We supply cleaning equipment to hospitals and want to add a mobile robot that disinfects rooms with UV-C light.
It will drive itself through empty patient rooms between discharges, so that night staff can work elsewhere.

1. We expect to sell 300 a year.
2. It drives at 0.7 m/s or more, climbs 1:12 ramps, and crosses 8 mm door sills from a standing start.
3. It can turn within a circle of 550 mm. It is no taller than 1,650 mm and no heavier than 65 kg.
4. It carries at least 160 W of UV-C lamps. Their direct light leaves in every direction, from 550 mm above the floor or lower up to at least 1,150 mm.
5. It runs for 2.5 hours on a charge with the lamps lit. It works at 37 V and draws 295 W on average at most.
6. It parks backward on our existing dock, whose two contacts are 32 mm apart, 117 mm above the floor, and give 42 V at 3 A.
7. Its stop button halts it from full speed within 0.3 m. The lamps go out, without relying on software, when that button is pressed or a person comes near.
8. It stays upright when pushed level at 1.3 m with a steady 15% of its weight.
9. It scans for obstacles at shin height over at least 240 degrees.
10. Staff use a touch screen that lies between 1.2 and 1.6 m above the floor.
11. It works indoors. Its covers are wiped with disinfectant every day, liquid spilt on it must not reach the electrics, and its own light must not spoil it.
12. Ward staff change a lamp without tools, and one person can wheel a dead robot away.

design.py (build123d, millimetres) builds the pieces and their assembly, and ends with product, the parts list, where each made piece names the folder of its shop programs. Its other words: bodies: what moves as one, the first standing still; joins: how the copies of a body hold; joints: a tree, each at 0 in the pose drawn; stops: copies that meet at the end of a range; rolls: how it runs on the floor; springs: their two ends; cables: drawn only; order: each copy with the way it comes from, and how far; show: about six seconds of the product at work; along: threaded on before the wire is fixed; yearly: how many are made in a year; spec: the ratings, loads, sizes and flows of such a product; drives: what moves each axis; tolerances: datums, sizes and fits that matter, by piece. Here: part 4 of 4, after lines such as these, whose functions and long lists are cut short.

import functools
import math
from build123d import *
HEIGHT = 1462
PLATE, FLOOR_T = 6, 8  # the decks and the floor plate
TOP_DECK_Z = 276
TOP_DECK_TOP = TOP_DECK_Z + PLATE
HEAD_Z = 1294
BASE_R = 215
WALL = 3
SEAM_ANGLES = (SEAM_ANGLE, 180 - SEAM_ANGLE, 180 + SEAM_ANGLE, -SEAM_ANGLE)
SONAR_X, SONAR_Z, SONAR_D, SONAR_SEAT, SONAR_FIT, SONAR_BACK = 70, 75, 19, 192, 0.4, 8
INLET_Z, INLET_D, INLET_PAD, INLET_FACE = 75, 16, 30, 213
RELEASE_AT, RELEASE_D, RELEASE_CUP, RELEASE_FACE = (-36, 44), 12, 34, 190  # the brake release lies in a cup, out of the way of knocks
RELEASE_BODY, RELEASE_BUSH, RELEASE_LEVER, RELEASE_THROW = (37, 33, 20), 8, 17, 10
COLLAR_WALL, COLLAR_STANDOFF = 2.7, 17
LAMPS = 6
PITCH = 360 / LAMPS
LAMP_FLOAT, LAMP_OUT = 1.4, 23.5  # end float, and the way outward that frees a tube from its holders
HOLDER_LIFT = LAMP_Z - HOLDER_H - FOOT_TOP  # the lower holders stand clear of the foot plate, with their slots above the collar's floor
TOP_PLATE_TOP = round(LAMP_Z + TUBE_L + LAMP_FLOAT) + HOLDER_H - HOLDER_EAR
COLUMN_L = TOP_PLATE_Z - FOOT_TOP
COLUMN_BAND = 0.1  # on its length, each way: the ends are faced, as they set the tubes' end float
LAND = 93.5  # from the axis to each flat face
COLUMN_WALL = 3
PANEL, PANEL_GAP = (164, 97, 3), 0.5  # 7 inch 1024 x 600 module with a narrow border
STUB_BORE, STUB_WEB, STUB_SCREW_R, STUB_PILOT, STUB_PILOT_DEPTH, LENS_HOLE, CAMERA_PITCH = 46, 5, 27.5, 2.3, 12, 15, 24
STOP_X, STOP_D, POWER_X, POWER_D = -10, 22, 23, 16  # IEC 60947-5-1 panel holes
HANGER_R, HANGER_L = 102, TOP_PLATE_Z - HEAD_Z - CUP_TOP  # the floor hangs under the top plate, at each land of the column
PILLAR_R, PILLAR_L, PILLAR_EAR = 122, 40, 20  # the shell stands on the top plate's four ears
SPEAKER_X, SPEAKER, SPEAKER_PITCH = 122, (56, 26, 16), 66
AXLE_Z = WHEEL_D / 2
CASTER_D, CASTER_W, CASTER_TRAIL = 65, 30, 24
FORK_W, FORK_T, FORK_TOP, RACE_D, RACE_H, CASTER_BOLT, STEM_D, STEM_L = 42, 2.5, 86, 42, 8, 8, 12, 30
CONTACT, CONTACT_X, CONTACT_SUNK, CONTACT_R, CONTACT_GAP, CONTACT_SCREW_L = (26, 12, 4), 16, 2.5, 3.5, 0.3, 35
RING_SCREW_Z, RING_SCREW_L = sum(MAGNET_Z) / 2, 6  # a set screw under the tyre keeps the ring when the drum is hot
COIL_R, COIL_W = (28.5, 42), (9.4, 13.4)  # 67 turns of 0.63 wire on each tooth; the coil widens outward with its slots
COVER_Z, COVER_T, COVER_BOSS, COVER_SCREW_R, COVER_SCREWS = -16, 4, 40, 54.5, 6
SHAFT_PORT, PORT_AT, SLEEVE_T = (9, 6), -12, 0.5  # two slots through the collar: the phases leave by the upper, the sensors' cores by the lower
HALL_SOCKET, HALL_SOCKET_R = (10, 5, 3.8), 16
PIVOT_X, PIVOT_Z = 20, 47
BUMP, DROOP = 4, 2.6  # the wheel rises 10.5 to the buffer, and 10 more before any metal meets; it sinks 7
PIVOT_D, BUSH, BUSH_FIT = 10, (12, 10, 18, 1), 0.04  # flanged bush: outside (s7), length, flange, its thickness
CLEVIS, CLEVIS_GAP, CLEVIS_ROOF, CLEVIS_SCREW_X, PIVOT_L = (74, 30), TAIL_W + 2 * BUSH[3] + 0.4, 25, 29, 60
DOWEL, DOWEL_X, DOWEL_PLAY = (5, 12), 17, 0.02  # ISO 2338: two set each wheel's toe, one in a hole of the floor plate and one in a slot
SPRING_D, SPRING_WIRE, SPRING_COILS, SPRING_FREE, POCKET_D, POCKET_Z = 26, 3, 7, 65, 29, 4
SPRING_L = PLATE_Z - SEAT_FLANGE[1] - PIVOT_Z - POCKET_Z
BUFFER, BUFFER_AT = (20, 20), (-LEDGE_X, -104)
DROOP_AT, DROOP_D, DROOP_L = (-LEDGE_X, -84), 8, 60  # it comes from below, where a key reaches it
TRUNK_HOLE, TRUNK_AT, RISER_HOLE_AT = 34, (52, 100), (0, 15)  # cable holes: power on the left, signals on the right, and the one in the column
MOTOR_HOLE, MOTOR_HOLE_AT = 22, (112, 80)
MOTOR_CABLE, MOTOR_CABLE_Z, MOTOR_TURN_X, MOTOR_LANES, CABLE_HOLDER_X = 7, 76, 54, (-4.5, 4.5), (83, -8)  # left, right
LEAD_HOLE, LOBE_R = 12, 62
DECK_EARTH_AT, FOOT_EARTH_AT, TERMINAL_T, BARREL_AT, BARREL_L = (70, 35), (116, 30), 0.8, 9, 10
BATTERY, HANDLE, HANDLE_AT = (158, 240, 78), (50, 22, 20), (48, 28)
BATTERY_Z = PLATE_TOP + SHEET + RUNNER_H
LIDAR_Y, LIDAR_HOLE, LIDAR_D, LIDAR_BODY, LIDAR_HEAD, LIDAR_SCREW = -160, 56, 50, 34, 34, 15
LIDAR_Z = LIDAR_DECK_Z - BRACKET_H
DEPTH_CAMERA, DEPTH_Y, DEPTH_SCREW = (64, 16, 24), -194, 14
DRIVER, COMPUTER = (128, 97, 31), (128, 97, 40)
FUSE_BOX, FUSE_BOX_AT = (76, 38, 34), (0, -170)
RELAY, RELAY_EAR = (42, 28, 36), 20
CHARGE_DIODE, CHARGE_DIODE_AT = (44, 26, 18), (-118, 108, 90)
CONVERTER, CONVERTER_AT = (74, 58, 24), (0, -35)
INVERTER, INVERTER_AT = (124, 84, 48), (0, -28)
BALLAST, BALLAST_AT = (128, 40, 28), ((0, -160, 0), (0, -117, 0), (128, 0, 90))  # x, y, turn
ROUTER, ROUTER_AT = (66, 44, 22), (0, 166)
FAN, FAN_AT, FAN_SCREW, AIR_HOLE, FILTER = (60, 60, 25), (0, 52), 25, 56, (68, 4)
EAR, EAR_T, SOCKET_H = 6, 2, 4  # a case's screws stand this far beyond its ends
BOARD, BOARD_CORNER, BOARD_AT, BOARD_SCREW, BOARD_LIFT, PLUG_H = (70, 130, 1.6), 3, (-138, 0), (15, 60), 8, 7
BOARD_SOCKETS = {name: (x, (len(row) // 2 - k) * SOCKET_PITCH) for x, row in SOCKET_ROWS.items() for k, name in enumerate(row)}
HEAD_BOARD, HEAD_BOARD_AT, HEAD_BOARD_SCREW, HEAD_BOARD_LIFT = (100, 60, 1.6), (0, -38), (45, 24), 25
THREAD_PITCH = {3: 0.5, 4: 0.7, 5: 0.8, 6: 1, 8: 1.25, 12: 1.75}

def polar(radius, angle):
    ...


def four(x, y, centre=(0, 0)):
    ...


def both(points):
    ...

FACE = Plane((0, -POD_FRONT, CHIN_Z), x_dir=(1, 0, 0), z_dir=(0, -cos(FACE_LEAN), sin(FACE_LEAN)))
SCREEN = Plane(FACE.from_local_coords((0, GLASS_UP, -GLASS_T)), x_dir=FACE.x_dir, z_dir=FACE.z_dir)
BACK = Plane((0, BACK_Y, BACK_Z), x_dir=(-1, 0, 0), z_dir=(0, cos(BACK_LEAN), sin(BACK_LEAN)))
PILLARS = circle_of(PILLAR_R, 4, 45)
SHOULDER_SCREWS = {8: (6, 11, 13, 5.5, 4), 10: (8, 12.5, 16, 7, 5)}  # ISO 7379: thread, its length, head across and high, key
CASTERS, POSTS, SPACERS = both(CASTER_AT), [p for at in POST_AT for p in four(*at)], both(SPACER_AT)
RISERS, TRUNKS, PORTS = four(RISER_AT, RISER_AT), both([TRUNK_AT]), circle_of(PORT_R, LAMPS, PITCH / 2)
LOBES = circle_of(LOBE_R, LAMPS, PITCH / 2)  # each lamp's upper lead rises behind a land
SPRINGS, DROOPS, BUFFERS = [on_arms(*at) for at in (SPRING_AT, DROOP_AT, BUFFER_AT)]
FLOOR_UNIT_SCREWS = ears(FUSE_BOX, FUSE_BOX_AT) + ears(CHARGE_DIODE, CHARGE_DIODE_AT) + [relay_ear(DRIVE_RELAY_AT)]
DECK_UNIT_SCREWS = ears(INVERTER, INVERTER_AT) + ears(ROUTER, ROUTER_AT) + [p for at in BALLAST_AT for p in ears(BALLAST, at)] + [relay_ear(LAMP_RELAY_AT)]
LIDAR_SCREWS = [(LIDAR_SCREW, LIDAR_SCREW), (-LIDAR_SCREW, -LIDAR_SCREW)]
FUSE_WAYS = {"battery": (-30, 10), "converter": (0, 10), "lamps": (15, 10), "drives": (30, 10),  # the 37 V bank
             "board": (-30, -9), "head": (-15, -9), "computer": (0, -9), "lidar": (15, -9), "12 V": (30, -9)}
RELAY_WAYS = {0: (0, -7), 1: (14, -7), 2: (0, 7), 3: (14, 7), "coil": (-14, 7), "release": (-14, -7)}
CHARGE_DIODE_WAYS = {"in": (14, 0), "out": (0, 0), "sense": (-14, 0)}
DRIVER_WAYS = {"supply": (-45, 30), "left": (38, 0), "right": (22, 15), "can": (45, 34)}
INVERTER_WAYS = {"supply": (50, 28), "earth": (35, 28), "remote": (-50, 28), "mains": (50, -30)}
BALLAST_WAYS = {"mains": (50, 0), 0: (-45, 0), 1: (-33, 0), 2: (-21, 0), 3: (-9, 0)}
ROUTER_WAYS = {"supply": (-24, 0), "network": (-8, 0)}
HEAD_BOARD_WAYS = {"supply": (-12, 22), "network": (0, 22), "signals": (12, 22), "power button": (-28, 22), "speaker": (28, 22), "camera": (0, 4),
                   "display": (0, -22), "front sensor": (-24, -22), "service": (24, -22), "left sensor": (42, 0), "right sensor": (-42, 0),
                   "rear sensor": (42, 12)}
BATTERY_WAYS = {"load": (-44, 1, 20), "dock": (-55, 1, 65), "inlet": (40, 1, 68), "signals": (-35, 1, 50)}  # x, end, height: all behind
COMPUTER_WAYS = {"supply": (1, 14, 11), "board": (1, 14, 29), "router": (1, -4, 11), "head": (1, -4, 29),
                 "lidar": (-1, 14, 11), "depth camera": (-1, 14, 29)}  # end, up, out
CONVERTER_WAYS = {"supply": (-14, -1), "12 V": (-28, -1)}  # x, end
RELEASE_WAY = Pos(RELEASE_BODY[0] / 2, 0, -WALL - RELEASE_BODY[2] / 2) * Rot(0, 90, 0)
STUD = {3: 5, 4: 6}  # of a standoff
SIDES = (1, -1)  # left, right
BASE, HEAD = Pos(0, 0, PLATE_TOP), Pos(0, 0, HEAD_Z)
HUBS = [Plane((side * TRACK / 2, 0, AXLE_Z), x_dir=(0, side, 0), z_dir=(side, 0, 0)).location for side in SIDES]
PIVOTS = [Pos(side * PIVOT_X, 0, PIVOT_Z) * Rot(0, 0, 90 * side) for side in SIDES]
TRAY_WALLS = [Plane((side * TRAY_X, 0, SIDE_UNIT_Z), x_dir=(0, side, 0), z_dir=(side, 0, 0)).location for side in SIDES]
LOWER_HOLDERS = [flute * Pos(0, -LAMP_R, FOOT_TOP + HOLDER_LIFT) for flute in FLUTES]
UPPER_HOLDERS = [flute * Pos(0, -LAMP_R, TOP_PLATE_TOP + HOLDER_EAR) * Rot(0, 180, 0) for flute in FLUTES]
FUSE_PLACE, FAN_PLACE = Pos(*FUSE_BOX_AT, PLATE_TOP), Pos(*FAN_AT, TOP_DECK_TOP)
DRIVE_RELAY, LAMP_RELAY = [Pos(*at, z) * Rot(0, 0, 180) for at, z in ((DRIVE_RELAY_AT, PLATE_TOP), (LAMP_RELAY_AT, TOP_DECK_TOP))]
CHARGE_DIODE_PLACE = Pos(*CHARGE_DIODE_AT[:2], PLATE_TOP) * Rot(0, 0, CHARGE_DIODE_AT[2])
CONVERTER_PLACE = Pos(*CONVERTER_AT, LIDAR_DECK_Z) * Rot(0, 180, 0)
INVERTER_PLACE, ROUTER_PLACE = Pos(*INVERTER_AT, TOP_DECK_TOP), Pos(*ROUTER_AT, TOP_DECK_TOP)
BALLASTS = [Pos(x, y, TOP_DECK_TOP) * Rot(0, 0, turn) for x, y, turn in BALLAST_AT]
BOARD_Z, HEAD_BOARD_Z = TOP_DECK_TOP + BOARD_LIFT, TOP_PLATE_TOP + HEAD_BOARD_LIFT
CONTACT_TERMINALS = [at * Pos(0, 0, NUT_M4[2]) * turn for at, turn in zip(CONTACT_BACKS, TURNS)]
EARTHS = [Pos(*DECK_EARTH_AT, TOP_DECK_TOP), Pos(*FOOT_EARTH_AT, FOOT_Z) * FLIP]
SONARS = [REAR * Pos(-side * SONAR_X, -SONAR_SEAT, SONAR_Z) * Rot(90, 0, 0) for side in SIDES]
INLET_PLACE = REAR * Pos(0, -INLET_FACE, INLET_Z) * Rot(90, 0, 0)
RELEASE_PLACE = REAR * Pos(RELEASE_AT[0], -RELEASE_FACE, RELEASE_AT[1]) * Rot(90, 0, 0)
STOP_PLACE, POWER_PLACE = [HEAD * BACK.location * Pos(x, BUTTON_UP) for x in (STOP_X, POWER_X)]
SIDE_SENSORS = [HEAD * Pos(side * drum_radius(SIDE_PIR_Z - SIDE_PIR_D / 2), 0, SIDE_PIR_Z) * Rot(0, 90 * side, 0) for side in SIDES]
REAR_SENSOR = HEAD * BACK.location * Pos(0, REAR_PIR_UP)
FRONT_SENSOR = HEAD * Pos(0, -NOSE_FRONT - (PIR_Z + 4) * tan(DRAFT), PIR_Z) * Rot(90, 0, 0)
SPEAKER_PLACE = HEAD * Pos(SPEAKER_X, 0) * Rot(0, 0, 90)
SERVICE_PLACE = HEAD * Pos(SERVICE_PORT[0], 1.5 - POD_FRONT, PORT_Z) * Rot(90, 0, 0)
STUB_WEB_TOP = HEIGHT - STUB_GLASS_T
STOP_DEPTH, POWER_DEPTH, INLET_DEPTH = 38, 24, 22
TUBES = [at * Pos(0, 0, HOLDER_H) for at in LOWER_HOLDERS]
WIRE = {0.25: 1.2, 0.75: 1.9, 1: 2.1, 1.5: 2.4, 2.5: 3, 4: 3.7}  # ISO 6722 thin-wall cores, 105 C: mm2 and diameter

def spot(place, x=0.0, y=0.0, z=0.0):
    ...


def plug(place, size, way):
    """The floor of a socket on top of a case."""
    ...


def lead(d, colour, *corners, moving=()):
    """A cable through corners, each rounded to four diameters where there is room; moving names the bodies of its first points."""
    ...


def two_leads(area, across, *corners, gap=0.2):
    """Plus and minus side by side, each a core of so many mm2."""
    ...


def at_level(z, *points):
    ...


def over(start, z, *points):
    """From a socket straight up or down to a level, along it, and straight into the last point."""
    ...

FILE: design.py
def harness():
    fuse = {name: plug(FUSE_PLACE, FUSE_BOX, way) for name, way in FUSE_WAYS.items()}
    drive_relay, lamp_relay = [{name: plug(at, RELAY, way) for name, way in RELAY_WAYS.items()} for at in (DRIVE_RELAY, LAMP_RELAY)]
    diode = {name: plug(CHARGE_DIODE_PLACE, CHARGE_DIODE, way) for name, way in CHARGE_DIODE_WAYS.items()}
    driver = {name: plug(TRAY_WALLS[0], DRIVER, way) for name, way in DRIVER_WAYS.items()}
    inverter = {name: plug(INVERTER_PLACE, INVERTER, way) for name, way in INVERTER_WAYS.items()}
    router = {name: plug(ROUTER_PLACE, ROUTER, way) for name, way in ROUTER_WAYS.items()}
    head = {name: plug(Pos(*HEAD_BOARD_AT, HEAD_BOARD_Z), HEAD_BOARD, way) for name, way in HEAD_BOARD_WAYS.items()}
    board = {name: spot(Pos(*BOARD_AT, BOARD_Z), *way, BOARD[2] + PLUG_H) for name, way in BOARD_SOCKETS.items()}
    battery = {name: Vector(x, end * (BATTERY[1] / 2 + SOCKET_H - 1), BATTERY_Z + z) for name, (x, end, z) in BATTERY_WAYS.items()}
    computer = {name: spot(TRAY_WALLS[1], -end * (COMPUTER[0] / 2 + SOCKET_H - 1), up, out) for name, (end, up, out) in COMPUTER_WAYS.items()}
    converter = {name: spot(CONVERTER_PLACE, x, end * (CONVERTER[1] / 2 + SOCKET_H - 1), CONVERTER[2] / 2)
                 for name, (x, end) in CONVERTER_WAYS.items()}
    lidar = [Vector(x, LIDAR_Y + LIDAR_D / 2 + SOCKET_H - 1, LIDAR_Z + 19) for x in (-12, 0)]
    depth_camera = Vector(1 - DEPTH_CAMERA[0] / 2 - SOCKET_H, DEPTH_Y + 2, LIDAR_Z + DEPTH_CAMERA[2] / 2)
    docks, earths = [[spot(at, BARREL_AT, 0, BARREL_L) for at in terminals] for terminals in (CONTACT_TERMINALS, EARTHS)]
    power = [Vector(TRUNKS[0]) + Vector(x, y) for x, y in ((6, -4), (4, 6), (-6, 4))]  # lanes through the grommets
    signal = [Vector(TRUNKS[1]) + Vector(x, y) for y in (-6, 0, 6) for x in (6, 0, -6)]
    column = [Vector(p) for p in four(6, 6, RISER_HOLE_AT)]
    x, y, z = Vector(1, 0, 0), Vector(0, 1, 0), Vector(0, 0, 1)
    under_pack, low, high, roof = 116, 222, 340, HEAD_BOARD_Z + 28  # the levels that cables run at: under and over the battery, over the top deck, in the head
    inlet, release = spot(INLET_PLACE, z=-INLET_DEPTH), spot(RELEASE_PLACE * RELEASE_WAY, z=SOCKET_H)

    def to_board(lane, start_level, level, name):
        """Up through both decks, round the rear riser and down into a socket of the control board."""
        return [*at_level(start_level, lane), *at_level(level, lane, (lane.X, 58), board[name]), board[name]]

    def up_column(lane, level, name):
        return [*at_level(level, lane), *at_level(roof, lane, head[name]), head[name]]

    def from_fuse(name, level, side, top):
        """Out of the fuse box, sideways from under the lidar, and up over the battery's front edge."""
        return [fuse[name], *at_level(level, fuse[name], (side, -148)), (side, -134, top)]

    def with_slack(name, level, *loop):
        """The leads of the head's shell lie in a loop, long enough to be plugged in with the shell held 140 above its place."""
        return [*at_level(level, *loop, head[name]), head[name]]

    def from_sonar(k, level):
        """Each lead of the rear shell is plugged, and hangs in a loop that lets the shell be drawn 150 off to reach the plug."""
        start, side = spot(SONARS[k], z=1 - SONAR_BACK - SOCKET_H), SIDES[k]
        return [start, (start.X, 159, start.Z), *at_level(137, (start.X, 159), (side * 12, 159)), (side * 12, 159, level)]

    supply = [
        *two_leads(4, x, battery["load"], battery["load"] + 20 * y, *at_level(under_pack, battery["load"] + 20 * y, (battery["load"].X, -130)),
                   *at_level(163, (battery["load"].X, -130), fuse["battery"]), fuse["battery"]),
        *two_leads(2.5, y + z, fuse["drives"], *at_level(165, fuse["drives"]), (110, -125, 190), *at_level(driver["supply"].Z, (140, -72)),
                   driver["supply"] + 22 * x, driver["supply"]),
        *two_leads(1.5, x, *from_fuse("lamps", 172, 62, low), *at_level(low, (62, 60), power[0]),
                   *at_level(high + 16, power[0], inverter["supply"]), inverter["supply"]),
        *two_leads(0.75, x, *from_fuse("converter", 180, 40, low), converter["supply"] - 30 * y, converter["supply"]),
        *two_leads(1.5, x, *from_fuse("12 V", 186, 50, low + 6), converter["12 V"] - 24 * y, converter["12 V"]),
        *[lead(WIRE[0.75], colour, barrel, barrel - ahead * y, (-70, 160 + ahead / 4, barrel.Z + rise), (-86, 160 + ahead / 4, barrel.Z + rise),
               *at_level(150 + rise, (-90, 158), end), end)
          for colour, barrel, ahead, rise, end in (("red", docks[0], 12, 0, diode["in"] - 2 * x), ("black", docks[1], 18, 4, diode["in"] + 2 * x))],
        *[lead(2.5, "green", *over(inverter["earth"] + shift * x, level, barrel))
          for barrel, shift, level in zip(earths, (-2, 2), (high + 6, high + 30))],
        *two_leads(0.75, x + y, diode["out"], *at_level(165, diode["out"]), *at_level(battery["dock"].Z, (-85, 143)), battery["dock"] + 22 * y,
                   battery["dock"]),
        *two_leads(0.75, x + y + z, inlet, (0, 150, inlet.Z), *at_level(134, (0, 150), (70, 150)),
                   *at_level(battery["inlet"].Z, (70, 150), (battery["inlet"].X, 150)), battery["inlet"], gap=0.5),
        *two_leads(0.75, x, *from_fuse("computer", 180, -72, low), (-72, 60, low), (-76, 94, low), computer["supply"] + 28 * y, computer["supply"]),
        *two_leads(0.75, x, *from_fuse("board", 164, -62, low + 5), (-62, 60, low + 5), *to_board(signal[1], low + 5, high - 16, "supply")),
        *two_leads(0.75, x, *from_fuse("head", 172, -54, low), (-54, 40, low), *at_level(low, signal[0]), *at_level(high + 30, signal[0]),
                   *up_column(column[1], high + 30, "supply")),
        *two_leads(0.75, x, *from_fuse("lidar", 190, -42, lidar[0].Z), (-42, -108, lidar[0].Z), lidar[0] + 24 * y, lidar[0]),
        *two_leads(0.25, x, *over(board["router"], high - 10, (-110, 125), router["supply"])),
    ]
    motors = [lead(8.5, "black", release, (-42, release.Y, release.Z), *at_level(212, (-42, 172), (60, 168), drive_relay["release"]),
                   drive_relay["release"] + z)]
    phase, core, split = WIRE[1], WIRE[0.25], PORT_AT - 10  # the jacket of a motor's cable ends inside the shaft
    for k, (side, hub, name, lane) in enumerate(zip(SIDES, HUBS, ("left", "right"), MOTOR_LANES)):
        arm, up, turn = f"{name} arm", Vector(MOTOR_HOLE_AT) + lane * y, side * MOTOR_TURN_X
        motors += [lead(MOTOR_CABLE, "black", spot(hub, z=split), (turn, 0, AXLE_Z), *at_level(MOTOR_CABLE_Z, (turn, up.Y), up),
                        *at_level(216 - 12 * k, up, drive_relay[k]), drive_relay[k], moving=[arm] * 2),
                   lead(MOTOR_CABLE, "black", drive_relay[k + 2], *at_level(driver[name].Z, drive_relay[k + 2]), driver[name] + (34 + 6 * k) * x,
                        driver[name]),
                   *[lead(phase, colour, *[spot(hub, n * phase, *at) for at in ((0.9, split), (0.9, PORT_AT + 1), (COIL_R[0] - 1.5, PORT_AT + 1))],
                          moving=[arm] * 4) for n, colour in ((-1, "blue"), (0, "yellow"), (1, "brown"))],
                   *[lead(core, "grey", *[spot(hub, n * core, *at) for at in ((down, split), (down, PORT_AT + out), (-HALL_SOCKET_R - 1, PORT_AT + out))],
                          moving=[arm] * 4) for row, down, out in (((-1.5, -0.5, 0.5, 1.5), -0.8, 1.3), ((-1, 0, 1), -1.9, 0.2)) for n in row]]
    signals = [
        lead(4, "blue", lidar[1], lidar[1] + 32 * y, (-40, -96, low + 8), (-72, -104, low + 8), (-98, -112, 205), computer["lidar"] - 22 * y,
             computer["lidar"]),
        lead(3.5, "grey", depth_camera, depth_camera - 28 * x, (-80, -140, low - 7), computer["depth camera"] - 36 * y, computer["depth camera"]),
        lead(3.5, "grey", computer["board"], computer["board"] + 27 * y, (-90, 94, low), *to_board(signal[2], low, high - 12, "computer")),
        lead(4, "blue", computer["router"], computer["router"] + 33 * y, (-98, 100, low - 4), *at_level(low - 4, signal[5]),
             *at_level(high - 10, signal[5], router["network"]), router["network"]),
        lead(4, "blue", computer["head"], computer["head"] + 42 * y, (-116, 109, low + 2), *at_level(low + 2, signal[4]),
             *at_level(high + 36, signal[4]), *up_column(column[0], high + 36, "network")),
        lead(3, "grey", battery["signals"], battery["signals"] + 16 * y, *at_level(low - 4, battery["signals"] + 16 * y),
             *to_board(signal[3], low - 4, high - 8, "battery")),
        lead(2.5, "grey", *from_sonar(0, low), (-46, 135, low), *to_board(signal[6], low, high - 4, "sonars")),
        lead(2.5, "grey", *from_sonar(1, low + 4), (-52, 140, low + 4), *to_board(signal[7], low + 4, high, "sonars")),
        lead(2.5, "white", diode["sense"], *at_level(160, diode["sense"]), (-130, 120, 200), (-100, 120, low + 6),
             *to_board(signal[8], low + 6, high + 4, "dock")),
        lead(2.5, "white", drive_relay["coil"], *at_level(low + 2, drive_relay["coil"]), *to_board(power[1], low + 2, high + 8, "drive relay")),
        lead(3, "grey", driver["can"], driver["can"] + 16 * x, (130, 85, low), (90, 104, low + 6), *to_board(power[2], low + 6, high + 12, "can")),
        lead(3, "white", *over(lamp_relay["coil"], high + 16, (112, 62), (0, 45), board["lamp relay"])),
        lead(2.5, "white", *over(inverter["remote"], high + 10, board["inverter"])),
        *two_leads(0.25, y, spot(FAN_PLACE, -FAN[0] / 2, -10, 12), spot(FAN_PLACE, -FAN[0] / 2 - 14, -10, 12),
                   *at_level(high - 22, (-50, 40), board["fan"]), board["fan"], gap=4),
        *two_leads(0.25, y, (-204.5, 13.4, TOP_DECK_Z + 0.6), (-204.5, 13.4, TOP_DECK_TOP + 8), *at_level(high - 24, (-195, 15), board["light ring"]),
                   board["light ring"], gap=4),
        lead(4, "grey", board["head"], *at_level(high + 24, board["head"]), *up_column(column[3], high + 24, "signals")),
        lead(4, "orange", board["stop"], *at_level(high + 18, board["stop"], column[2]), *at_level(roof - 12, column[2], (66, 5), (66, 58)),
             spot(STOP_PLACE, z=-STOP_DEPTH - 35), spot(STOP_PLACE, z=-STOP_DEPTH)),
    ]
    screen = HEAD * SCREEN.location
    in_head = [
        lead(2, "white", spot(POWER_PLACE, z=-POWER_DEPTH), spot(POWER_PLACE, z=-POWER_DEPTH - 20),
             *with_slack("power button", roof - 8, (-28, 70), (-80, 50), (-80, 5))),
        *[lead(2, "grey", spot(at, z=-12), spot(at, z=-20), *with_slack(name, roof - 4, (side * 108, 0), (side * 92, 55), (side * 72, 20)))
          for side, at, name in zip(SIDES, SIDE_SENSORS, ("left sensor", "right sensor"))],
        lead(2, "grey", spot(REAR_SENSOR, z=-12), spot(REAR_SENSOR, z=-20), (36, 114, TOP_PLATE_TOP + 8),
             *with_slack("rear sensor", roof - 2, (42, 104), (0, 70), (50, 40))),
        lead(2, "grey", spot(FRONT_SENSOR, z=-12), spot(FRONT_SENSOR, z=-21), (-26, -128, HEAD_Z + 16), (-26, -120, TOP_PLATE_TOP),
             *at_level(roof - 6, (-24, -100), head["front sensor"]), head["front sensor"]),
        lead(2, "black", spot(SERVICE_PLACE, z=-16), spot(SERVICE_PLACE, z=-42), (55, -112, TOP_PLATE_TOP + 8),
             *at_level(roof - 6, (40, -95), head["service"]), head["service"]),
        lead(1, "white", spot(screen, z=-PANEL[2] - 4), spot(screen, z=-PANEL[2] - 20),
             *with_slack("display", roof - 2, (0, -100), (70, -88), (70, -64))),
        *two_leads(0.25, y, spot(SPEAKER_PLACE, 22, -2, WALL + SPEAKER[2]), (SPEAKER_X + 2, 22, TOP_PLATE_TOP + 12),
                   *at_level(roof - 10, (90, 10), head["speaker"]), head["speaker"]),
        lead(3, "black", (0, 4, STUB_WEB_TOP - STUB_WEB - 19), *with_slack("camera", roof + 5, (0, 4), (-60, 36), (-70, -34))),
    ]
    mains = [plug(at, BALLAST, BALLAST_WAYS["mains"]) for at in BALLASTS]
    lamps = [lead(5, "brown", *over(inverter["mains"], high + 32, (104, 30), lamp_relay[3])),
             lead(5, "brown", *over(lamp_relay[0], high + 22, (140, 60), (124, -100), mains[0])),
             lead(5, "brown", *over(lamp_relay[1], high + 12, (132, 70), (110, -108), mains[1])),
             lead(5, "brown", *over(lamp_relay[2], high + 4, mains[2]))]
    for ballast, pair in zip(BALLASTS, ((5, 0), (4, 3), (1, 2))):
        for way, k in zip((0, 2), pair):
            lower, upper, lobe = LOWER_HOLDERS[k].position, UPPER_HOLDERS[k].position, LOBES[k]
            lamps += [lead(3, "white", *over(plug(ballast, BALLAST, BALLAST_WAYS[way]), high + 40 - 2 * way, lower)),
                      lead(3, "white", *over(plug(ballast, BALLAST, BALLAST_WAYS[way + 1]), high + 44 - 2 * way, Vector(*lobe, upper.Z + 15)),
                           upper + 15 * z, upper)]
    return supply + motors + signals + in_head + lamps


# ======== Product

STEEL, ALUMINIUM = "mild steel S235", "aluminium 6061-T6"
WHITE, GREY, BLACK, PLATED, BLACKENED = "#f4f4f4 paint", "#8b939a paint", "black plastic", "zinc steel", "blackened steel"
BLACK_ANODISED, MIRROR = "#1e1e1e anodised aluminium", "#a8f4f4 polished aluminium"
DOWN, UP, FRONT = [0, 0, -1], [0, 0, 1], [0, -1, 0]
NAMES = ("left", "right")
CORNERS = ("front left", "front right", "rear left", "rear right")
CASTER = "swivel caster 65 x 30, M12 stem, 50 kg"
TUBE = "UV-C lamp 30 W, ozone-free quartz, 19 x 895, G13"
HOLDER = "lamp holder G13, twist-lock with contact clips, 250 V 2 A"
MOTOR = "frameless outer-rotor motor 102 x 20, 36 V 150 W, 18 slots, 20 poles"
STOP = "emergency stop switch 22 mm, latching, 2 NC, 3 A, light action 15 N"
RELEASE = "toggle switch 12 mm, four poles on-off, 20 A 48 V"


def made(name, material, finish, **words):
    return {name: {"folder": name.lower().replace(" ", "_"), "material": material, "finish": finish, **words}}


def bought(name, what, finish, material, grams, threads=(), **words):
    return {name: {"bought": what, "finish": finish, "material": material, "grams": grams, **({"threads": list(threads)} if threads else {}), **words}}


def standard(what, *names, **words):
    return {name: {"bought": what, **words} for name in names}


def thread(d, start, length, male=False, pitch=None):
    return {"male": male, "d": d, "pitch": pitch or THREAD_PITCH[d], "from": list(start), "to": [start[0], start[1], start[2] + length]}


def standoff(name, d, length, male, grams):
    threads = [thread(d, (0, 0, length), -min(3 * d, length - 1)), thread(d, (0, 0, 0), -STUD[d] if male else 3 * d, male)]
    return bought(name, f"hexagon standoff M{d} x {length}, {'male-female' if male else 'female'}", "brass", "brass C360", grams, threads)


def each(name, last, first=1):
    return [f"{name}-{k}" for k in range(first, last + 1)]


def put(copies, way=UP, travel=60):
    return {"put": [copies] if isinstance(copies, str) else copies, "from": [round(v, 5) for v in way], "travel": travel}


def group(name, first, *steps):
    return {"group": name, "steps": [{"put": [first]}, *steps]}


def outward(angle):
    return [*polar(1, angle), 0]


def drive_unit(k, side):
    """The steps that build one hub motor and hang it in its arm. All its screws go in with medium thread locker.
    Only outer rings are pressed; the drum is let down over the stator in a guided fixture, against the magnets' pull."""
    out, back, along = [side, 0, 0], [-side, 0, 0], [0, side, 0]
    return [
        group(f"drum {k}", f"Wheel drum-{k}", put([f"Drum bearing outer-{k}", f"Drum bearing inner-{k}"], back), put(f"Magnet ring-{k}", back),
              put(f"Ring screw-{k}", along, 20), put(f"Tyre-{k}", out)),
        group(f"cover {k}", f"Motor cover-{k}", put([f"Cover bearing outer-{k}", f"Cover bearing inner-{k}"], out, 30),
              put(f"Shaft seal-{k}", back, 30), put(f"Encoder ring-{k}", out, 30)),
        group(f"motor {k}", f"Motor shaft-{k}", put([f"Stator key-{k}", f"Port sleeve-{2 * k - 1}"], UP, 20), put(f"Port sleeve-{2 * k}", DOWN, 20),
              put([f"Stator-{k}", f"Winding-{k}"], out), put(f"Hall board-{k}", back, 90),
              put(f"@cover {k}", back, 90), put(f"@drum {k}", out), put(each("Cover screw", COVER_SCREWS * k, COVER_SCREWS * (k - 1) + 1), back, 20)),
        group(f"drive {k}", f"Swing arm-{k}", put(f"Pivot bush-{2 * k - 1}", [0, -side, 0], 25), put(f"Pivot bush-{2 * k}", along, 25),
              put(f"Clevis-{k}"), put([f"Clevis dowel-{k}", f"Clevis dowel-{k + 2}"], UP, 20), put(f"Pivot screw-{k}", along, 90),
              put(f"@motor {k}", UP, 110), put(f"Shaft clamp-{k}", UP, 80), put(each("Clamp screw", 4 * k, 4 * k - 3), UP, 30)),
    ]


def lamp_holders(last, first):
    return [put([f"Lamp holder-{k}", *each("Holder contact", 2 * k, 2 * k - 1)], UP, 960) for k in range(first, last + 1)]


def assembly_order():
    back = list(BACK.z_dir)
    return [
        {"put": ["Floor plate-1"]}, put("Motor grommet-1"), put(each("Cable holder", 2), DOWN), put(each("Post", 8)),
        put(each("Post screw", 8), DOWN),
        put(each("Spring seat", 2), DOWN), put(each("Seat screw", 2)), put(each("Bump stop", 2), DOWN), put(each("Spring", 2), DOWN),
        # The arms hang free of their springs while the clevises are screwed on; the droop screws then draw them up
        *drive_unit(1, 1), *drive_unit(2, -1), put("@drive 1", DOWN, 120), put("@drive 2", DOWN, 120), put(each("Clevis screw", 4)),
        put(each("Droop screw", 2), DOWN, 90), put(each("Wheel arch", 2), UP, 80), put(each("Arch screw", 4)),
        *[put([f"Caster stem-{k}", f"Caster fork-{k}", f"Caster wheel-{k}"], DOWN) for k in range(1, 5)], put(each("Caster washer", 4)),
        put(each("Caster nut", 4)),

        group("tray", "Battery tray-1", put(each("Clinch nut", 4), [-1, 0, 0], 20), put(each("Clinch nut", 8, 5), [1, 0, 0], 20),
              put("Motor driver-1", [1, 0, 0]), put(each("Wall screw", 4), [1, 0, 0]), put("Computer-1", [-1, 0, 0]),
              put(each("Wall screw", 8, 5), [-1, 0, 0])),
        put("@tray", UP, 150), put(each("Battery runner", 2), UP, 150), put(each("Tray screw", 4), DOWN, 110),
        put(["Fuse box-1", "Relay-1", "Charge diode-1"], UP, 150), put(each("Floor screw", len(FLOOR_UNIT_SCREWS)), UP, 150),
        group("contacts", "Contact block-1", *[put(each(piece, 2), [0, 1, 0]) for piece in ("Contact nut", "Dock contact", "Contact screw")],
              put(each("Contact nut", 4, 3), FRONT), put(each("Ring terminal", 2), FRONT), put(each("Terminal nut", 2), FRONT)),
        put("@contacts", UP, 150), put(each("Block screw", 2), UP, 150),
        group("front strap", "Battery strap-1", put("Foam pad-1", DOWN, 20), put("Foam pad-2", [0, 1, 0], 40)),
        put("@front strap", UP, 150), put(each("Strap screw", 2), UP, 150), put("Battery-1", [0, 1, 0], 360),
        put("Foam pad-3"), put("Foam pad-4", [0, 1, 0], 20), put("Battery strap-2", UP, 150), put(each("Strap screw", 4, 3), UP, 150),

        group("sensors", "Lidar bracket-1", put(["Lidar-1", "Depth camera-1"]), put(each("Sensor screw", 4), DOWN)),
        group("lidar deck", "Lidar deck-1", put(each("Grommet", 2)), put("@sensors", DOWN), put("Converter-1", DOWN),
              put(each("Under-deck screw", 6), DOWN), put("Fan filter-1", DOWN)),
        put("@lidar deck"), put(each("Deck screw", 8)), put("Lower liner-1"), put(each("Liner screw", 4)), put(each("Spacer", 6)),
        group("top deck", "Top deck-1", put(each("Grommet", 4, 3)), put(each("Riser", 4)), put(each("Riser screw", 4), DOWN),
              put("Upper liner-1", DOWN), put(each("Ceiling screw", 6), DOWN)),
        put("@top deck"), put(each("Spacer screw", 6), UP, 140),
        put(["Inverter-1", *each("Ballast", 3), "Router-1", "Relay-2", "Fan-1"], UP, 140), put(each("Unit screw", len(DECK_UNIT_SCREWS)), UP, 140),
        put(each("Fan screw", 4), UP, 140), put("Ring terminal-3", UP, 140), put("Earth screw-1", UP, 140),
        put(each("Board standoff", 4), UP, 140), put("Control board-1", UP, 140), put(each("Board screw", 4), UP, 140),
        put("LED ring-1", UP, 140), put("Light ring-1", UP, 140), put("Ring gasket-1", UP, 140),

        group("column", "Foot plate-1", put(["Grommet-5", *each("Lead grommet", 2 * LAMPS)]), put("Column-1"), put(each("Column screw", 6), DOWN),
              put("Ring terminal-4", DOWN), put("Earth screw-2", DOWN), put(each("Reflector", LAMPS), UP, 960),
              put(each("Holder standoff", 2 * LAMPS), UP, 960), *lamp_holders(LAMPS, 1), put(each("Holder screw", 2 * LAMPS), UP, 960),
              put(each("Collar standoff", LAMPS), UP, 960)),
        put("@column"), put(each("Riser screw", 8, 5)), put("Dome-1", UP, 1060), put(each("Dome screw", LAMPS)),
        group("collar", "Collar-1", put("Collar gasket-1", DOWN)), put("@collar", UP, 960), put(each("Collar screw", LAMPS)),

        group("head floor", "Head floor-1", put(each("Hanger", LAMPS)), put(each("Hanger screw", LAMPS), DOWN), put("Speaker-1"),
              put(each("Speaker screw", 2), DOWN), put(["Presence sensor-1", "Service socket-1"], FRONT),
              put("Top plate-1"), put(each("Hanger screw", 2 * LAMPS, LAMPS + 1))),
        put("@head floor", UP, 80), put(each("Column screw", 12, 7)), put(["Grommet-6", *each("Lead grommet", 3 * LAMPS, 2 * LAMPS + 1)]),
        *lamp_holders(2 * LAMPS, LAMPS + 1), put(each("Holder screw", 4 * LAMPS, 2 * LAMPS + 1)),
        put(each("Head standoff", 4)), put("Display board-1"), put(each("Display board screw", 4)),
        *[{"put": [f"UV tube-{k + 1}", *each("Tube cap", 2 * k + 2, 2 * k + 1)], "turn": {"at": list(at.position), "axis": UP, "angle": 90},
           "path": [[*polar(LAMP_OUT, k * PITCH), 0], [0, 0, 960]]} for k, at in enumerate(TUBES)],
        group("stub", "Stub-1", put("Ceiling camera-1", DOWN), put(each("Camera screw", 2)), put("Stub glass-1")),
        group("head shell", "Head shell-1", put(each("Boss insert", 4), DOWN, 130), put("@stub"), put(each("Stub screw", 3), DOWN, 140),
              put("Display-1", FACE.z_dir),
              put("Side sensor-1", [1, 0, 0]), put("Side sensor-2", [-1, 0, 0]), put(["Stop button-1", "Stop mushroom-1"], back),
              put(["Power button-1", "Side sensor-3"], back), put(["Stop nut-1", "Panel nut-1"], [-v for v in back], 50), put(each("Pillar", 4), DOWN, 130)),
        put("@head shell", UP, 140),
        *[{"put": [f"Head screw-{k}"], "path": [[0, 0, -70], [round(x), round(y), 0]]} for k, (x, y) in enumerate(PILLARS, 1)],

        *[step for k, angle in enumerate(SEAM_ANGLES, 1)
          for step in (group(f"strip {k}", f"Seam strip-{k}", put(f"Lug insert-{12 + k}", DOWN)), put(f"@strip {k}", outward(angle)))],
        put(each("Strip screw", 4), DOWN),
        group("front", "Front shell-1", put(each("Lug insert", 4), DOWN), put("Window-1", FRONT)),
        group("rear", "Rear shell-1", put(each("Lug insert", 8, 5), DOWN), put(each("Ultrasound sensor", 2), FRONT),
              put("Charging inlet-1", [0, 1, 0]), put("Panel nut-2", FRONT), put(["Brake release-1", "Release lever-1"], FRONT),
              put("Release nut-1", [0, 1, 0])),
        group("left side", "Side shell-1", put(each("Lug insert", 10, 9), DOWN)),
        group("right side", "Side shell-2", put(each("Lug insert", 12, 11), DOWN)),
        *[step for shell, skirt, angle in (("front", "End skirt-1", 0), ("rear", "End skirt-2", 180), ("left side", "Side skirt-1", 90),
                                           ("right side", "Side skirt-2", -90))
          for step in (put(f"@{shell}", outward(angle), 120), put(skirt, outward(angle), 120))],
        put(each("Shell screw", 12), DOWN),
    ]


def drive_joins(k):
    pressed = (("Stator", "Motor shaft"), ("Stator key", "Motor shaft"),
               ("Drum bearing outer", "Wheel drum"), ("Cover bearing outer", "Motor cover"), ("Shaft seal", "Motor cover"),
               ("Magnet ring", "Wheel drum"))
    glued = (("Hall board", "Stator"), ("Encoder ring", "Motor cover"), ("Tyre", "Wheel drum"))
    return [[f"{a}-{k}", f"{b}-{k}", how] for how, pairs in (("press", pressed), ("glue", glued))
            for a, b in pairs] + [[bush, f"Swing arm-{k}", "press"] for bush in each("Pivot bush", 2 * k, 2 * k - 1)] + [
        [f"Clevis dowel-{n}", f"Clevis-{k}", "press"] for n in (k, k + 2)] + [
        [sleeve, f"Motor shaft-{k}", "glue"] for sleeve in each("Port sleeve", 2 * k, 2 * k - 1)]


LUG_OWNERS = 4 * ["Front shell-1"] + 4 * ["Rear shell-1"] + 2 * ["Side shell-1"] + 2 * ["Side shell-2"] + each("Seam strip", 4)
ROLL = 500

product = {
    "name": "UV-C disinfection robot",
    "yearly": 300,
    "pieces": {
        **made("Floor plate", STEEL, "black paint"),
        **made("Lidar deck", STEEL, "black paint"),
        **made("Top deck", STEEL, "black paint"),
        **made("Post", "free-cutting steel 11SMnPb30", PLATED),
        **made("Riser", "free-cutting steel 11SMnPb30", PLATED),
        **made("Spacer", "free-cutting steel 11SMnPb30", PLATED),
        **made("Battery tray", STEEL, PLATED),
        **made("Battery strap", STEEL, PLATED),
        **made("Battery runner", "acetal (POM)", BLACK),
        **made("Wheel arch", "ABS", BLACK),
        **made("Lidar bracket", STEEL, PLATED),
        **made("Motor shaft", "steel C45", BLACKENED),
        **made("Wheel drum", ALUMINIUM, BLACK_ANODISED),
        **made("Motor cover", ALUMINIUM, BLACK_ANODISED),
        **made("Swing arm", ALUMINIUM, BLACK_ANODISED),
        **made("Clevis", ALUMINIUM, BLACK_ANODISED),
        **made("Shaft clamp", "structural steel S355", BLACKENED),
        **made("Spring", "spring steel", BLACKENED),
        **made("Spring seat", "acetal (POM)", BLACK),
        **made("Contact block", "acetal (POM)", BLACK),
        **made("Dock contact", "brass C260", "nickel"),
        **made("Control board", "FR4", "green plastic"),
        **made("Front shell", "ABS", WHITE),
        **made("Side shell", "ABS", WHITE),
        **made("Rear shell", "ABS", WHITE),
        **made("Seam strip", "ABS", WHITE),
        **made("End skirt", "ABS", GREY),
        **made("Side skirt", "ABS", GREY),
        **made("Window", "acrylic", "#2a2a2c plastic"),
        **made("Lower liner", "ABS", BLACK),
        **made("Upper liner", "ABS", BLACK),
        **made("Light ring", "acrylic", "#8ff0fa plastic"),
        **made("Dome", "ABS", WHITE),
        **made("Collar", "ABS", GREY),
        **made("Collar gasket", "foam", "grey foam"),
        **made("Foot plate", STEEL, PLATED),
        **made("Top plate", ALUMINIUM, "aluminium"),
        **made("Column", "aluminium 6063-T6", "#dedede anodised aluminium"),
        **made("Reflector", "aluminium 1050-H14", MIRROR),
        **made("Head shell", "ABS", WHITE),
        **made("Head floor", "ABS", WHITE),
        **made("Stub", "ABS", WHITE),
        **made("Stub glass", "acrylic", "#2a2a2c plastic"),

        **bought("Stator", MOTOR, "steel", "electrical steel M400-50A", 560),
        **bought("Winding", MOTOR, "copper", "copper", 230),
        **bought("Magnet ring", MOTOR, "nickel", "steel", 240),
        **bought("Hall board", "Hall sensor and encoder board 5 V, 1024 lines", "green plastic", "FR4", 15),
        **bought("Encoder ring", "magnetic encoder ring 52 x 36", BLACK, "ferrite", 4),
        **bought("Tyre", "solid polyurethane tyre 140 x 40", "#2b2b2b rubber", "polyurethane rubber", 210),
        **bought("Shaft seal", "shaft seal DIN 3760 15 x 24 x 4", "black rubber", "rubber NBR", 2),
        **bought("Stator key", "parallel key DIN 6885 A 5 x 5 x 14", "steel", "steel C45", 3),
        **standard("BEARING 6001", "Drum bearing inner", "Drum bearing outer"),
        **standard("BEARING 6002", "Cover bearing inner", "Cover bearing outer"),
        **bought("Pivot bush", "flanged sintered bronze bush 10 x 12 x 10", "bronze", "sintered bronze", 4),
        **bought("Pivot screw", f"shoulder screw ISO 7379 {PIVOT_D} x {PIVOT_L}, M8", BLACKENED, "alloy steel 42CrMo4", 52,
                 [thread(8, (0, 0, 0), -SHOULDER_SCREWS[PIVOT_D][1], male=True)]),
        **bought("Droop screw", f"shoulder screw ISO 7379 {DROOP_D} x {DROOP_L}, M6", BLACKENED, "alloy steel 42CrMo4", 31,
                 [thread(6, (0, 0, 0), -SHOULDER_SCREWS[DROOP_D][1], male=True)]),
        **bought("Bump stop", f"rubber buffer {BUFFER[0]} x {BUFFER[1]}, M6 stud", "black rubber", "rubber NR", 15, [thread(6, (0, 0, 0), 10, male=True)]),
        **bought("Caster stem", CASTER, BLACKENED, "steel", 130, [thread(STEM_D, (0, 0, 0), STEM_L, male=True)]),
        **bought("Caster fork", CASTER, "black paint", "steel", 160),
        **bought("Caster wheel", CASTER, "#333333 plastic", "polyurethane", 100),

        **bought("Battery", "lithium-ion battery pack 37 V 20.8 Ah with protection board, precharge, thermistor, switch input, "
                 "load port fused 30 A, two charge ports fused 5 A and pull loop", "#2a5db0 plastic", "PVC", 4600),
        **bought("Foam pad", "self-adhesive EVA foam pad 20 x 25 x 6", "black foam", "foam", 1),
        **bought("Ring gasket", "self-adhesive EPDM foam strip 4.5 x 3", "black foam", "foam", 4),
        **bought("Fuse box", "two-bank fuse box 58 V with negative bus: main fuse 25 A, ways of 20, 10 and 5 A; four ways of 3 A for 12 V", BLACK,
                 "PA6-GF30", 180),
        **bought("Relay", "power relay, 4 changeover contacts 16 A 250 V, coil 12 V 1.6 W", BLACK, "PBT-GF30", 70),
        **bought("Charge diode", "ideal diode module 60 V 10 A with input sense terminal", BLACK, "PBT-GF30", 35),
        **bought("Motor driver", "two-channel hub motor servo driver 24-48 V, 15 A a channel, CAN, with quick-stop enable input, running output "
                 "and brake resistor", "dark grey paint", "aluminium", 450),
        **bought("Computer", "fanless navigation computer 12 V 20 W with gyro and Wi-Fi", "aluminium", "aluminium", 800),
        **bought("Converter", "DC-DC converter 37 V to 12 V 10 A", "aluminium", "aluminium", 280),
        **bought("Inverter", "sine inverter 37 V to 230 V 300 W, isolated output with fuse 2 A, remote input and earth terminal",
                 "#3a6ea8 paint", "aluminium", 750),
        **bought("Ballast", "electronic ballast 230 V 2 x 30 W", "white plastic", "PC V0", 240),
        **bought("Router", "4G router 12 V 3 W", "dark grey paint", "steel", 170),
        **bought("Fan", "fan 60 x 25, 12 V 2 W", BLACK, "PBT-GF30", 60),
        **bought("Fan filter", "dust filter 60 mm, washable mesh in a magnet frame", BLACK, "PVC", 12),
        **bought("LED ring", "LED strip 12 V 5 W, cyan, side-bending", "#8ff0fa plastic", "polyimide", 25),
        **bought("Lidar", "2D lidar 270 degrees 20 m, 905 nm, 12 V 4 W", "#151515 plastic", "PC", 160,
                 [thread(3, (x, y, 0), 8) for x, y in LIDAR_SCREWS]),
        **bought("Depth camera", "depth camera USB 5 V 2 W", BLACK, "aluminium", 45, [thread(3, (x, y, 0), 8) for x, y in both([(DEPTH_SCREW, 0)])]),
        **bought("Ultrasound sensor", "ultrasound sensor 40 kHz 5 V in a rubber sleeve, with socket", "white rubber", "rubber", 10),
        **bought("Brake release", RELEASE, BLACK, "bakelite", 55, [thread(RELEASE_D, (0, 0, 0), RELEASE_BUSH, male=True, pitch=0.75)]),
        **bought("Release lever", RELEASE, "nickel", "brass C360", 3),
        **bought("Release nut", "panel nut M12 x 0.75", "nickel", "brass C360", 1, [thread(RELEASE_D, (0, 0, 0), 2.5, pitch=0.75)]),
        **bought("Charging inlet", "charging socket 16 mm, 42 V 5 A", "nickel", "zinc", 18, [thread(INLET_D, (0, 0, 0), -12, male=True, pitch=1)]),
        **bought("UV tube", TUBE, "#5ffaf6 glass", "glass", 105),
        **bought("Tube cap", TUBE, "aluminium", "aluminium", 6),
        **bought("Lamp holder", HOLDER, "white ceramic", "ceramic", 18),
        **bought("Holder contact", HOLDER, "bronze", "phosphor bronze", 0.2, flexible=True),
        **bought("Display", "7 inch touch display 1024 x 600 with cover glass, 3 W", "#0b1c38 plastic", "glass", 210),
        **bought("Display board", "quad-core display computer 12 V 5 W with Wi-Fi and amplifier", "green plastic", "FR4", 60),
        **bought("Ceiling camera", "5 megapixel infrared positioning camera with four 850 nm LEDs, USB 5 V 2.5 W", BLACK, "aluminium", 35,
                 [thread(3, (x, y, 0), -8) for x, y in both([(CAMERA_PITCH / 2, 0)])]),
        **bought("Speaker", "box speaker 4 ohm 3 W", BLACK, "ABS", 25, [thread(3, (x, y, 0), 5) for x, y in both([(SPEAKER_PITCH / 2, 0)])]),
        **bought("Presence sensor", "PIR presence sensor 3.3 V, 110 degrees, output high while clear", "white plastic", "ABS", 3),
        **bought("Side sensor", "PIR presence sensor 3.3 V, flush, 110 degrees, output high while clear", "dark grey plastic", "ABS", 3),
        **bought("Service socket", "micro-USB socket on a lead", "dark grey plastic", "PVC", 1),
        **bought("Stop button", STOP, "yellow plastic", "PA6", 30, [thread(STOP_D, (0, 0, 0), -12, male=True, pitch=1)]),
        **bought("Stop mushroom", STOP, "red plastic", "PA6", 10),
        **bought("Power button", "push switch 16 mm, 12 V 2 A", "stainless steel", "stainless steel 304", 14,
                 [thread(POWER_D, (0, 0, 0), -12, male=True, pitch=1)]),
        **bought("Stop nut", "panel nut M22 x 1", BLACK, "PA6", 3, [thread(STOP_D, (0, 0, 0), 5, pitch=1)]),
        **bought("Panel nut", "panel nut M16 x 1", "nickel", "brass C360", 3, [thread(POWER_D, (0, 0, 0), 3, pitch=1)]),
        **bought("Grommet", f"rubber grommet {TRUNK_HOLE} x 6", "black rubber", "rubber EPDM", 3),
        **bought("Motor grommet", f"rubber grommet {MOTOR_HOLE} x {FLOOR_T}", "black rubber", "rubber EPDM", 2),
        **bought("Lead grommet", f"rubber grommet {LEAD_HOLE} x 6", "black rubber", "rubber EPDM", 1),
        **bought("Cable holder", "screw-in cable tie holder M4, with tie", BLACK, "PA6", 2, [thread(4, (0, 0, 0), 5, male=True)]),
        **bought("Ring terminal", "crimp ring terminal M4, angled", "tin", "copper", 1),
        **bought("Port sleeve", "silicone sleeve 8 x 0.5", "white rubber", "silicone", 0.1),
        **standoff("Board standoff", 3, BOARD_LIFT, True, 2),
        **standoff("Collar standoff", 3, COLLAR_STANDOFF, True, 4),

        **standoff("Head standoff", 3, HEAD_BOARD_LIFT, True, 5),
        **standoff("Holder standoff", 3, HOLDER_LIFT, True, 2),
        **standoff("Pillar", 4, PILLAR_L, True, 14),
        **standoff("Hanger", 4, HANGER_L, False, 15),

        **standard("ISO4762 M6x16", "Post screw"),
        **standard("ISO4762 M6x20", "Clevis screw"),
        **standard("ISO4762 M6x25", "Column screw"),
        **standard("ISO4762 M5x20", "Seat screw", "Tray screw"),
        **standard("ISO10642 M4x25", "Block screw"),
        **standard("ISO4762 M4x30", "Fan screw"),
        **standard("ISO10642 M6x16", "Deck screw", "Riser screw"),
        **standard("ISO10642 M6x45", "Spacer screw"),
        **standard(f"ISO10642 M4x{CONTACT_SCREW_L}", "Contact screw", finish="nickel"),  # threaded up to the head
        **standard("ISO10642 M3x10", "Camera screw"),
        **standard("ISO10642 M5x20", "Clamp screw"),
        **standard("ISO7380 M5x10", "Strap screw"),
        **standard("ISO7380 M4x6", "Wall screw", "Floor screw", "Under-deck screw", "Unit screw", "Earth screw"),
        **standard("ISO7380 M4x8", "Dome screw"),
        **standard("ISO7380 M4x16", "Shell screw"),
        **standard("ISO7380 M4x12", "Hanger screw", "Head screw", "Strip screw"),
        **standard("ISO7380 M3x6", "Board screw", "Display board screw"),
        **standard("ISO7380 M3x8", "Sensor screw", "Holder screw", "Arch screw"),
        **standard("ISO7380 M3x8", "Collar screw", "Speaker screw", finish="stainless steel"),
        **standard("ISO7380 M3x6", "Ceiling screw", finish=BLACKENED),
        **standard("ISO7380 M3x8", "Liner screw", finish=BLACKENED),
        **standard("ISO7380 M3x10", "Cover screw", finish=BLACKENED),
        **standard(f"ISO4026 M4x{RING_SCREW_L}", "Ring screw"),
        **standard("TAPPING 2.9x13", "Stub screw"),
        **standard(f"ISO2338 {DOWEL[0]}x{DOWEL[1]}", "Clevis dowel"),
        **standard("ISO4032 M4", "Contact nut", finish="nickel"),
        **standard("ISO10511 M4", "Terminal nut"),
        **standard("ISO7040 M12", "Caster nut"),
        **standard("ISO7089 M12", "Caster washer"),
        **standard("CLINCH M4", "Clinch nut"),
        **standard("INSERT M4x4", "Lug insert"),
        **standard("INSERT M4x6", "Boss insert"),
    },
    "bodies": {
        "frame": ["Floor plate-1"],
        **{f"{name} arm": [f"{piece}-{k}" for piece in ("Swing arm", "Shaft clamp", "Motor shaft", "Stator key", "Stator", "Winding", "Hall board",
                                                        "Drum bearing inner", "Cover bearing inner")]
           + each("Port sleeve", 2 * k, 2 * k - 1) + each("Pivot bush", 2 * k, 2 * k - 1) + each("Clamp screw", 4 * k, 4 * k - 3)
           for k, name in enumerate(NAMES, 1)},
        **{f"{name} wheel": [f"{piece}-{k}" for piece in ("Wheel drum", "Magnet ring", "Ring screw", "Tyre", "Motor cover", "Drum bearing outer",
                                                          "Cover bearing outer", "Shaft seal", "Encoder ring")]
           + each("Cover screw", COVER_SCREWS * k, COVER_SCREWS * (k - 1) + 1) for k, name in enumerate(NAMES, 1)},
        **{f"{corner} fork": [f"Caster fork-{k}"] for k, corner in enumerate(CORNERS, 1)},
        **{f"{corner} caster wheel": [f"Caster wheel-{k}"] for k, corner in enumerate(CORNERS, 1)},
    },
    "joins": [
        *drive_joins(1), *drive_joins(2),
        # Clinch nuts hold by an undercut and a serration, and the inserts are melted in and hold by their knurls; all are drawn plain
        *[[nut, "Battery tray-1", "press"] for nut in each("Clinch nut", 8)],
        *[[insert, owner, "press"] for insert, owner in zip(each("Lug insert", 16), LUG_OWNERS)],
        *[[insert, "Head shell-1", "press"] for insert in each("Boss insert", 4)],
        *[[sensor, "Rear shell-1", "press"] for sensor in each("Ultrasound sensor", 2)],
        *[[pad, owner, "glue"] for pad, owner in zip(each("Foam pad", 4), 2 * ["Battery strap-1"] + 2 * ["Battery-1"])],
        ["Collar gasket-1", "Collar-1", "glue"], ["Fan filter-1", "Lidar deck-1", "magnet"],
        *[[reflector, "Column-1", "glue"] for reflector in each("Reflector", LAMPS)],  # a bead of silicone stops it rattling behind its lips
        *[[f"Tube cap-{2 * k + end + 1}", f"Holder contact-{2 * (k + LAMPS * end) + pin}", "clamp"] for k in range(LAMPS) for end in (0, 1) for pin in (1, 2)],
        ["LED ring-1", "Upper liner-1", "glue"], ["Light ring-1", "Upper liner-1", "glue"], ["Ring gasket-1", "Light ring-1", "glue"],
        ["Window-1", "Front shell-1", "glue"], ["Display-1", "Head shell-1", "glue"], ["Stub glass-1", "Stub-1", "glue"],
        ["Presence sensor-1", "Head floor-1", "glue"], ["Service socket-1", "Head floor-1", "glue"],
        *[[sensor, "Head shell-1", "glue"] for sensor in each("Side sensor", 3)],
    ],
    "joints": [
        *[{"name": f"{name} suspension", "type": "hinge", "on": "frame", "moves": f"{name} arm", "at": list(pivot.position), "axis": [0, side, 0],
           "range": [-BUMP, DROOP]} for name, side, pivot in zip(NAMES, SIDES, PIVOTS)],  # up on a sill of 10, and down while the casters stand on it
        *[{"name": f"{name} drive", "type": "hinge", "on": f"{name} arm", "moves": f"{name} wheel", "at": list(hub.position), "axis": [1, 0, 0]}
          for name, hub in zip(NAMES, HUBS)],
        *[{"name": f"{corner} swivel", "type": "hinge", "on": "frame", "moves": f"{corner} fork", "at": [x, y, FORK_TOP], "axis": UP}
          for corner, (x, y) in zip(CORNERS, CASTERS)],
        *[{"name": f"{corner} caster", "type": "hinge", "on": f"{corner} fork", "moves": f"{corner} caster wheel",
           "at": [x, y - CASTER_TRAIL, CASTER_D / 2], "axis": [1, 0, 0]} for corner, (x, y) in zip(CORNERS, CASTERS)],
    ],
    "stops": [stop for k, name in enumerate(NAMES, 1)
              for stop in ({"joint": f"{name} suspension", "at": -BUMP, "between": [f"Swing arm-{k}", f"Bump stop-{k}"]},
                           {"joint": f"{name} suspension", "at": DROOP, "between": [f"Swing arm-{k}", f"Droop screw-{k}"]})],
    "springs": [{"copy": f"Spring-{k}", "from": [f"{name} arm", [x, y, PIVOT_Z + POCKET_Z]], "to": ["frame", [x, y, PIVOT_Z + POCKET_Z + SPRING_L]]}
                for k, (name, (x, y)) in enumerate(zip(NAMES, SPRINGS), 1)],
    # Direct drive: 0.8 m/s on the 140 mm tyre is 655 degrees a second; it reverses at 0.2 m/s. The driver ramps at 0.8 m/s2, and keeps its peak for sills.
    # Down the ramps that are marked in its map, the computer keeps the robot to 0.3 m/s.
    # Brakes are electric. The driver holds the wheels at rest; at the stop button it brakes with 3 N m a wheel, from 0.8 m/s in 0.2 m, all casters down.
    # Whenever Relay-1 is dead (0.6 s after the stop button, fuse, flat battery, switched off) it shorts both motors' windings, 200 N per m/s.
    # That is no parking brake: on a 1:12 ramp the robot creeps at 0.2 m/s. The brake release opens the windings, and 10 N then wheels it away.
    "drives": [{"joint": f"{name} drive", "by": [f"Stator-{k}", f"Magnet ring-{k}"], "rated": 3.5, "peak": 10.5, "speed": 655, "brake": False}
               for k, name in enumerate(NAMES, 1)],
    "rolls": {"along": FRONT, "wheels": [[f"{name} drive", f"Tyre-{k}"] for k, name in enumerate(NAMES, 1)]
              + [[f"{corner} caster", f"Caster wheel-{k}"] for k, corner in enumerate(CORNERS, 1)]},
    # Rails, and what hangs on them. Each 37 V and 12 V feed is a red and a black core. Motor, mains and signal cables are drawn as one with all their cores,
    # and a lamp lead serves both pins of its cap. The relays' terminals are drawn as sockets, which the motors' sensor cores only pass
    #   37 V, 25 A, 4 mm2: battery -> fuse box. The pack precharges driver, inverter and converter when it is switched on; no relay closes on their capacitors.
    #   42 V, 3 A, 0.75 mm2: dock contacts -> charge diode -> battery. The contacts are dead off the dock, a flat pack charges, and the control board
    #       reads the dock's voltage ahead of the diode. The charging inlet has a port of its own.
    #   37 V, 20 A, 2.5 mm2: fuse box -> motor driver -> Relay-1 -> one cable to each hub motor (three phases of 1 mm2, 14 A peak, and seven cores
    #       of 0.25 for Hall sensors and encoder). Relay-1 has two changeover contacts for each motor: pulled in, they join two phases to the driver;
    #       dropped, to the third phase. Between relay and motors those four phases pass the brake release (eight cores of 1 mm2), so that a robot
    #       whose brake is released can't drive.
    #   37 V, 10 A, 1.5 mm2: fuse box -> inverter -> 230 V, 1 A -> Relay-2 (both poles) -> three twin ballasts -> both holders of each tube (6 x 30 W).
    #       Earth: a green and yellow lead runs from the inverter to a screw of its own in the top deck, and one to the foot plate under the column.
    #   37 V, 5 A, 0.75 mm2: fuse box -> converter -> 12 V, 10 A, 1.5 mm2 -> the fuse box's second bank -> 3 A and 0.75 mm2 each to computer, lidar,
    #       display board and control board; the control board feeds router, fan, LED ring, the two relay coils and the inverter's remote input.
    #   5 V and 3.3 V, 0.15 A, made on the control board: ultrasound sensors; presence sensors and microcontroller. The cameras live on USB.
    #   Stop: one NC contact feeds the driver's enable input and Relay-1's coil, which a capacitor holds in for 0.6 s (IEC 60204-1 stop category 1);
    #       the other feeds Relay-2's coil and the inverter's remote input. So drives and lamps are each cut twice without software; the computers stay on.
    #       A spare contact of Relay-2 reports if it has welded.
    #   Presence: four sensors of 110 degrees look forward, to each side and backward. A person, a pulled plug or the stop button clears a latch on the
    #       control board, which drops Relay-2 and the inverter's remote input without software; they stay off until the operator's next start command.
    #       The four are bridged while the driver's running output and the microcontroller both say that the robot moves, and for 2.5 s after;
    #       the bridge drops Relay-2 and the inverter's remote input too, and a timer holds both off while the sensors then watch the room.
    #   Signals: driver -> CAN -> control board -> serial -> computer; lidar, router and display board -> Ethernet, depth camera -> USB -> computer.
    #   Presence sensors -> display board's header -> control board; the power button goes the same way, and on to the battery's switch input.
    #   Display, speaker, ceiling camera with its LEDs, service port -> display board.
    "cables": harness(),
    "order": assembly_order(),
    "show": [
        {"move": {f"{corner} swivel": 180 for corner in CORNERS}, "seconds": 0.8},
        {"move": {"roll": ROLL}, "seconds": 2},
        {"move": {"left suspension": -BUMP, "right suspension": -BUMP}, "seconds": 0.4},
        {"move": {"left suspension": 0, "right suspension": 0}, "seconds": 0.4},
        {"move": {f"{corner} swivel": 0 for corner in CORNERS}, "seconds": 0.5},
        {"move": {"roll": 0}, "seconds": 1.5},
        {"light": True, "seconds": 0.7},  # the lamps burn only at rest
    ],
    "tolerances": {"Column": {"general": "ISO 2768-mK", "datums": [[LAND - COLUMN_WALL / 2, 0, 0], [LAND, 0, COLUMN_L / 2]],
                              "features": [{"at": [LAND - COLUMN_WALL / 2, 0, COLUMN_L], "place": COLUMN_BAND}]}},
    "spec": {"size": [2 * BASE_R, 2 * BASE_R, HEIGHT], "grams": 57000, "volts": 37, "watts": 295, "run_hours": 2.5},
}
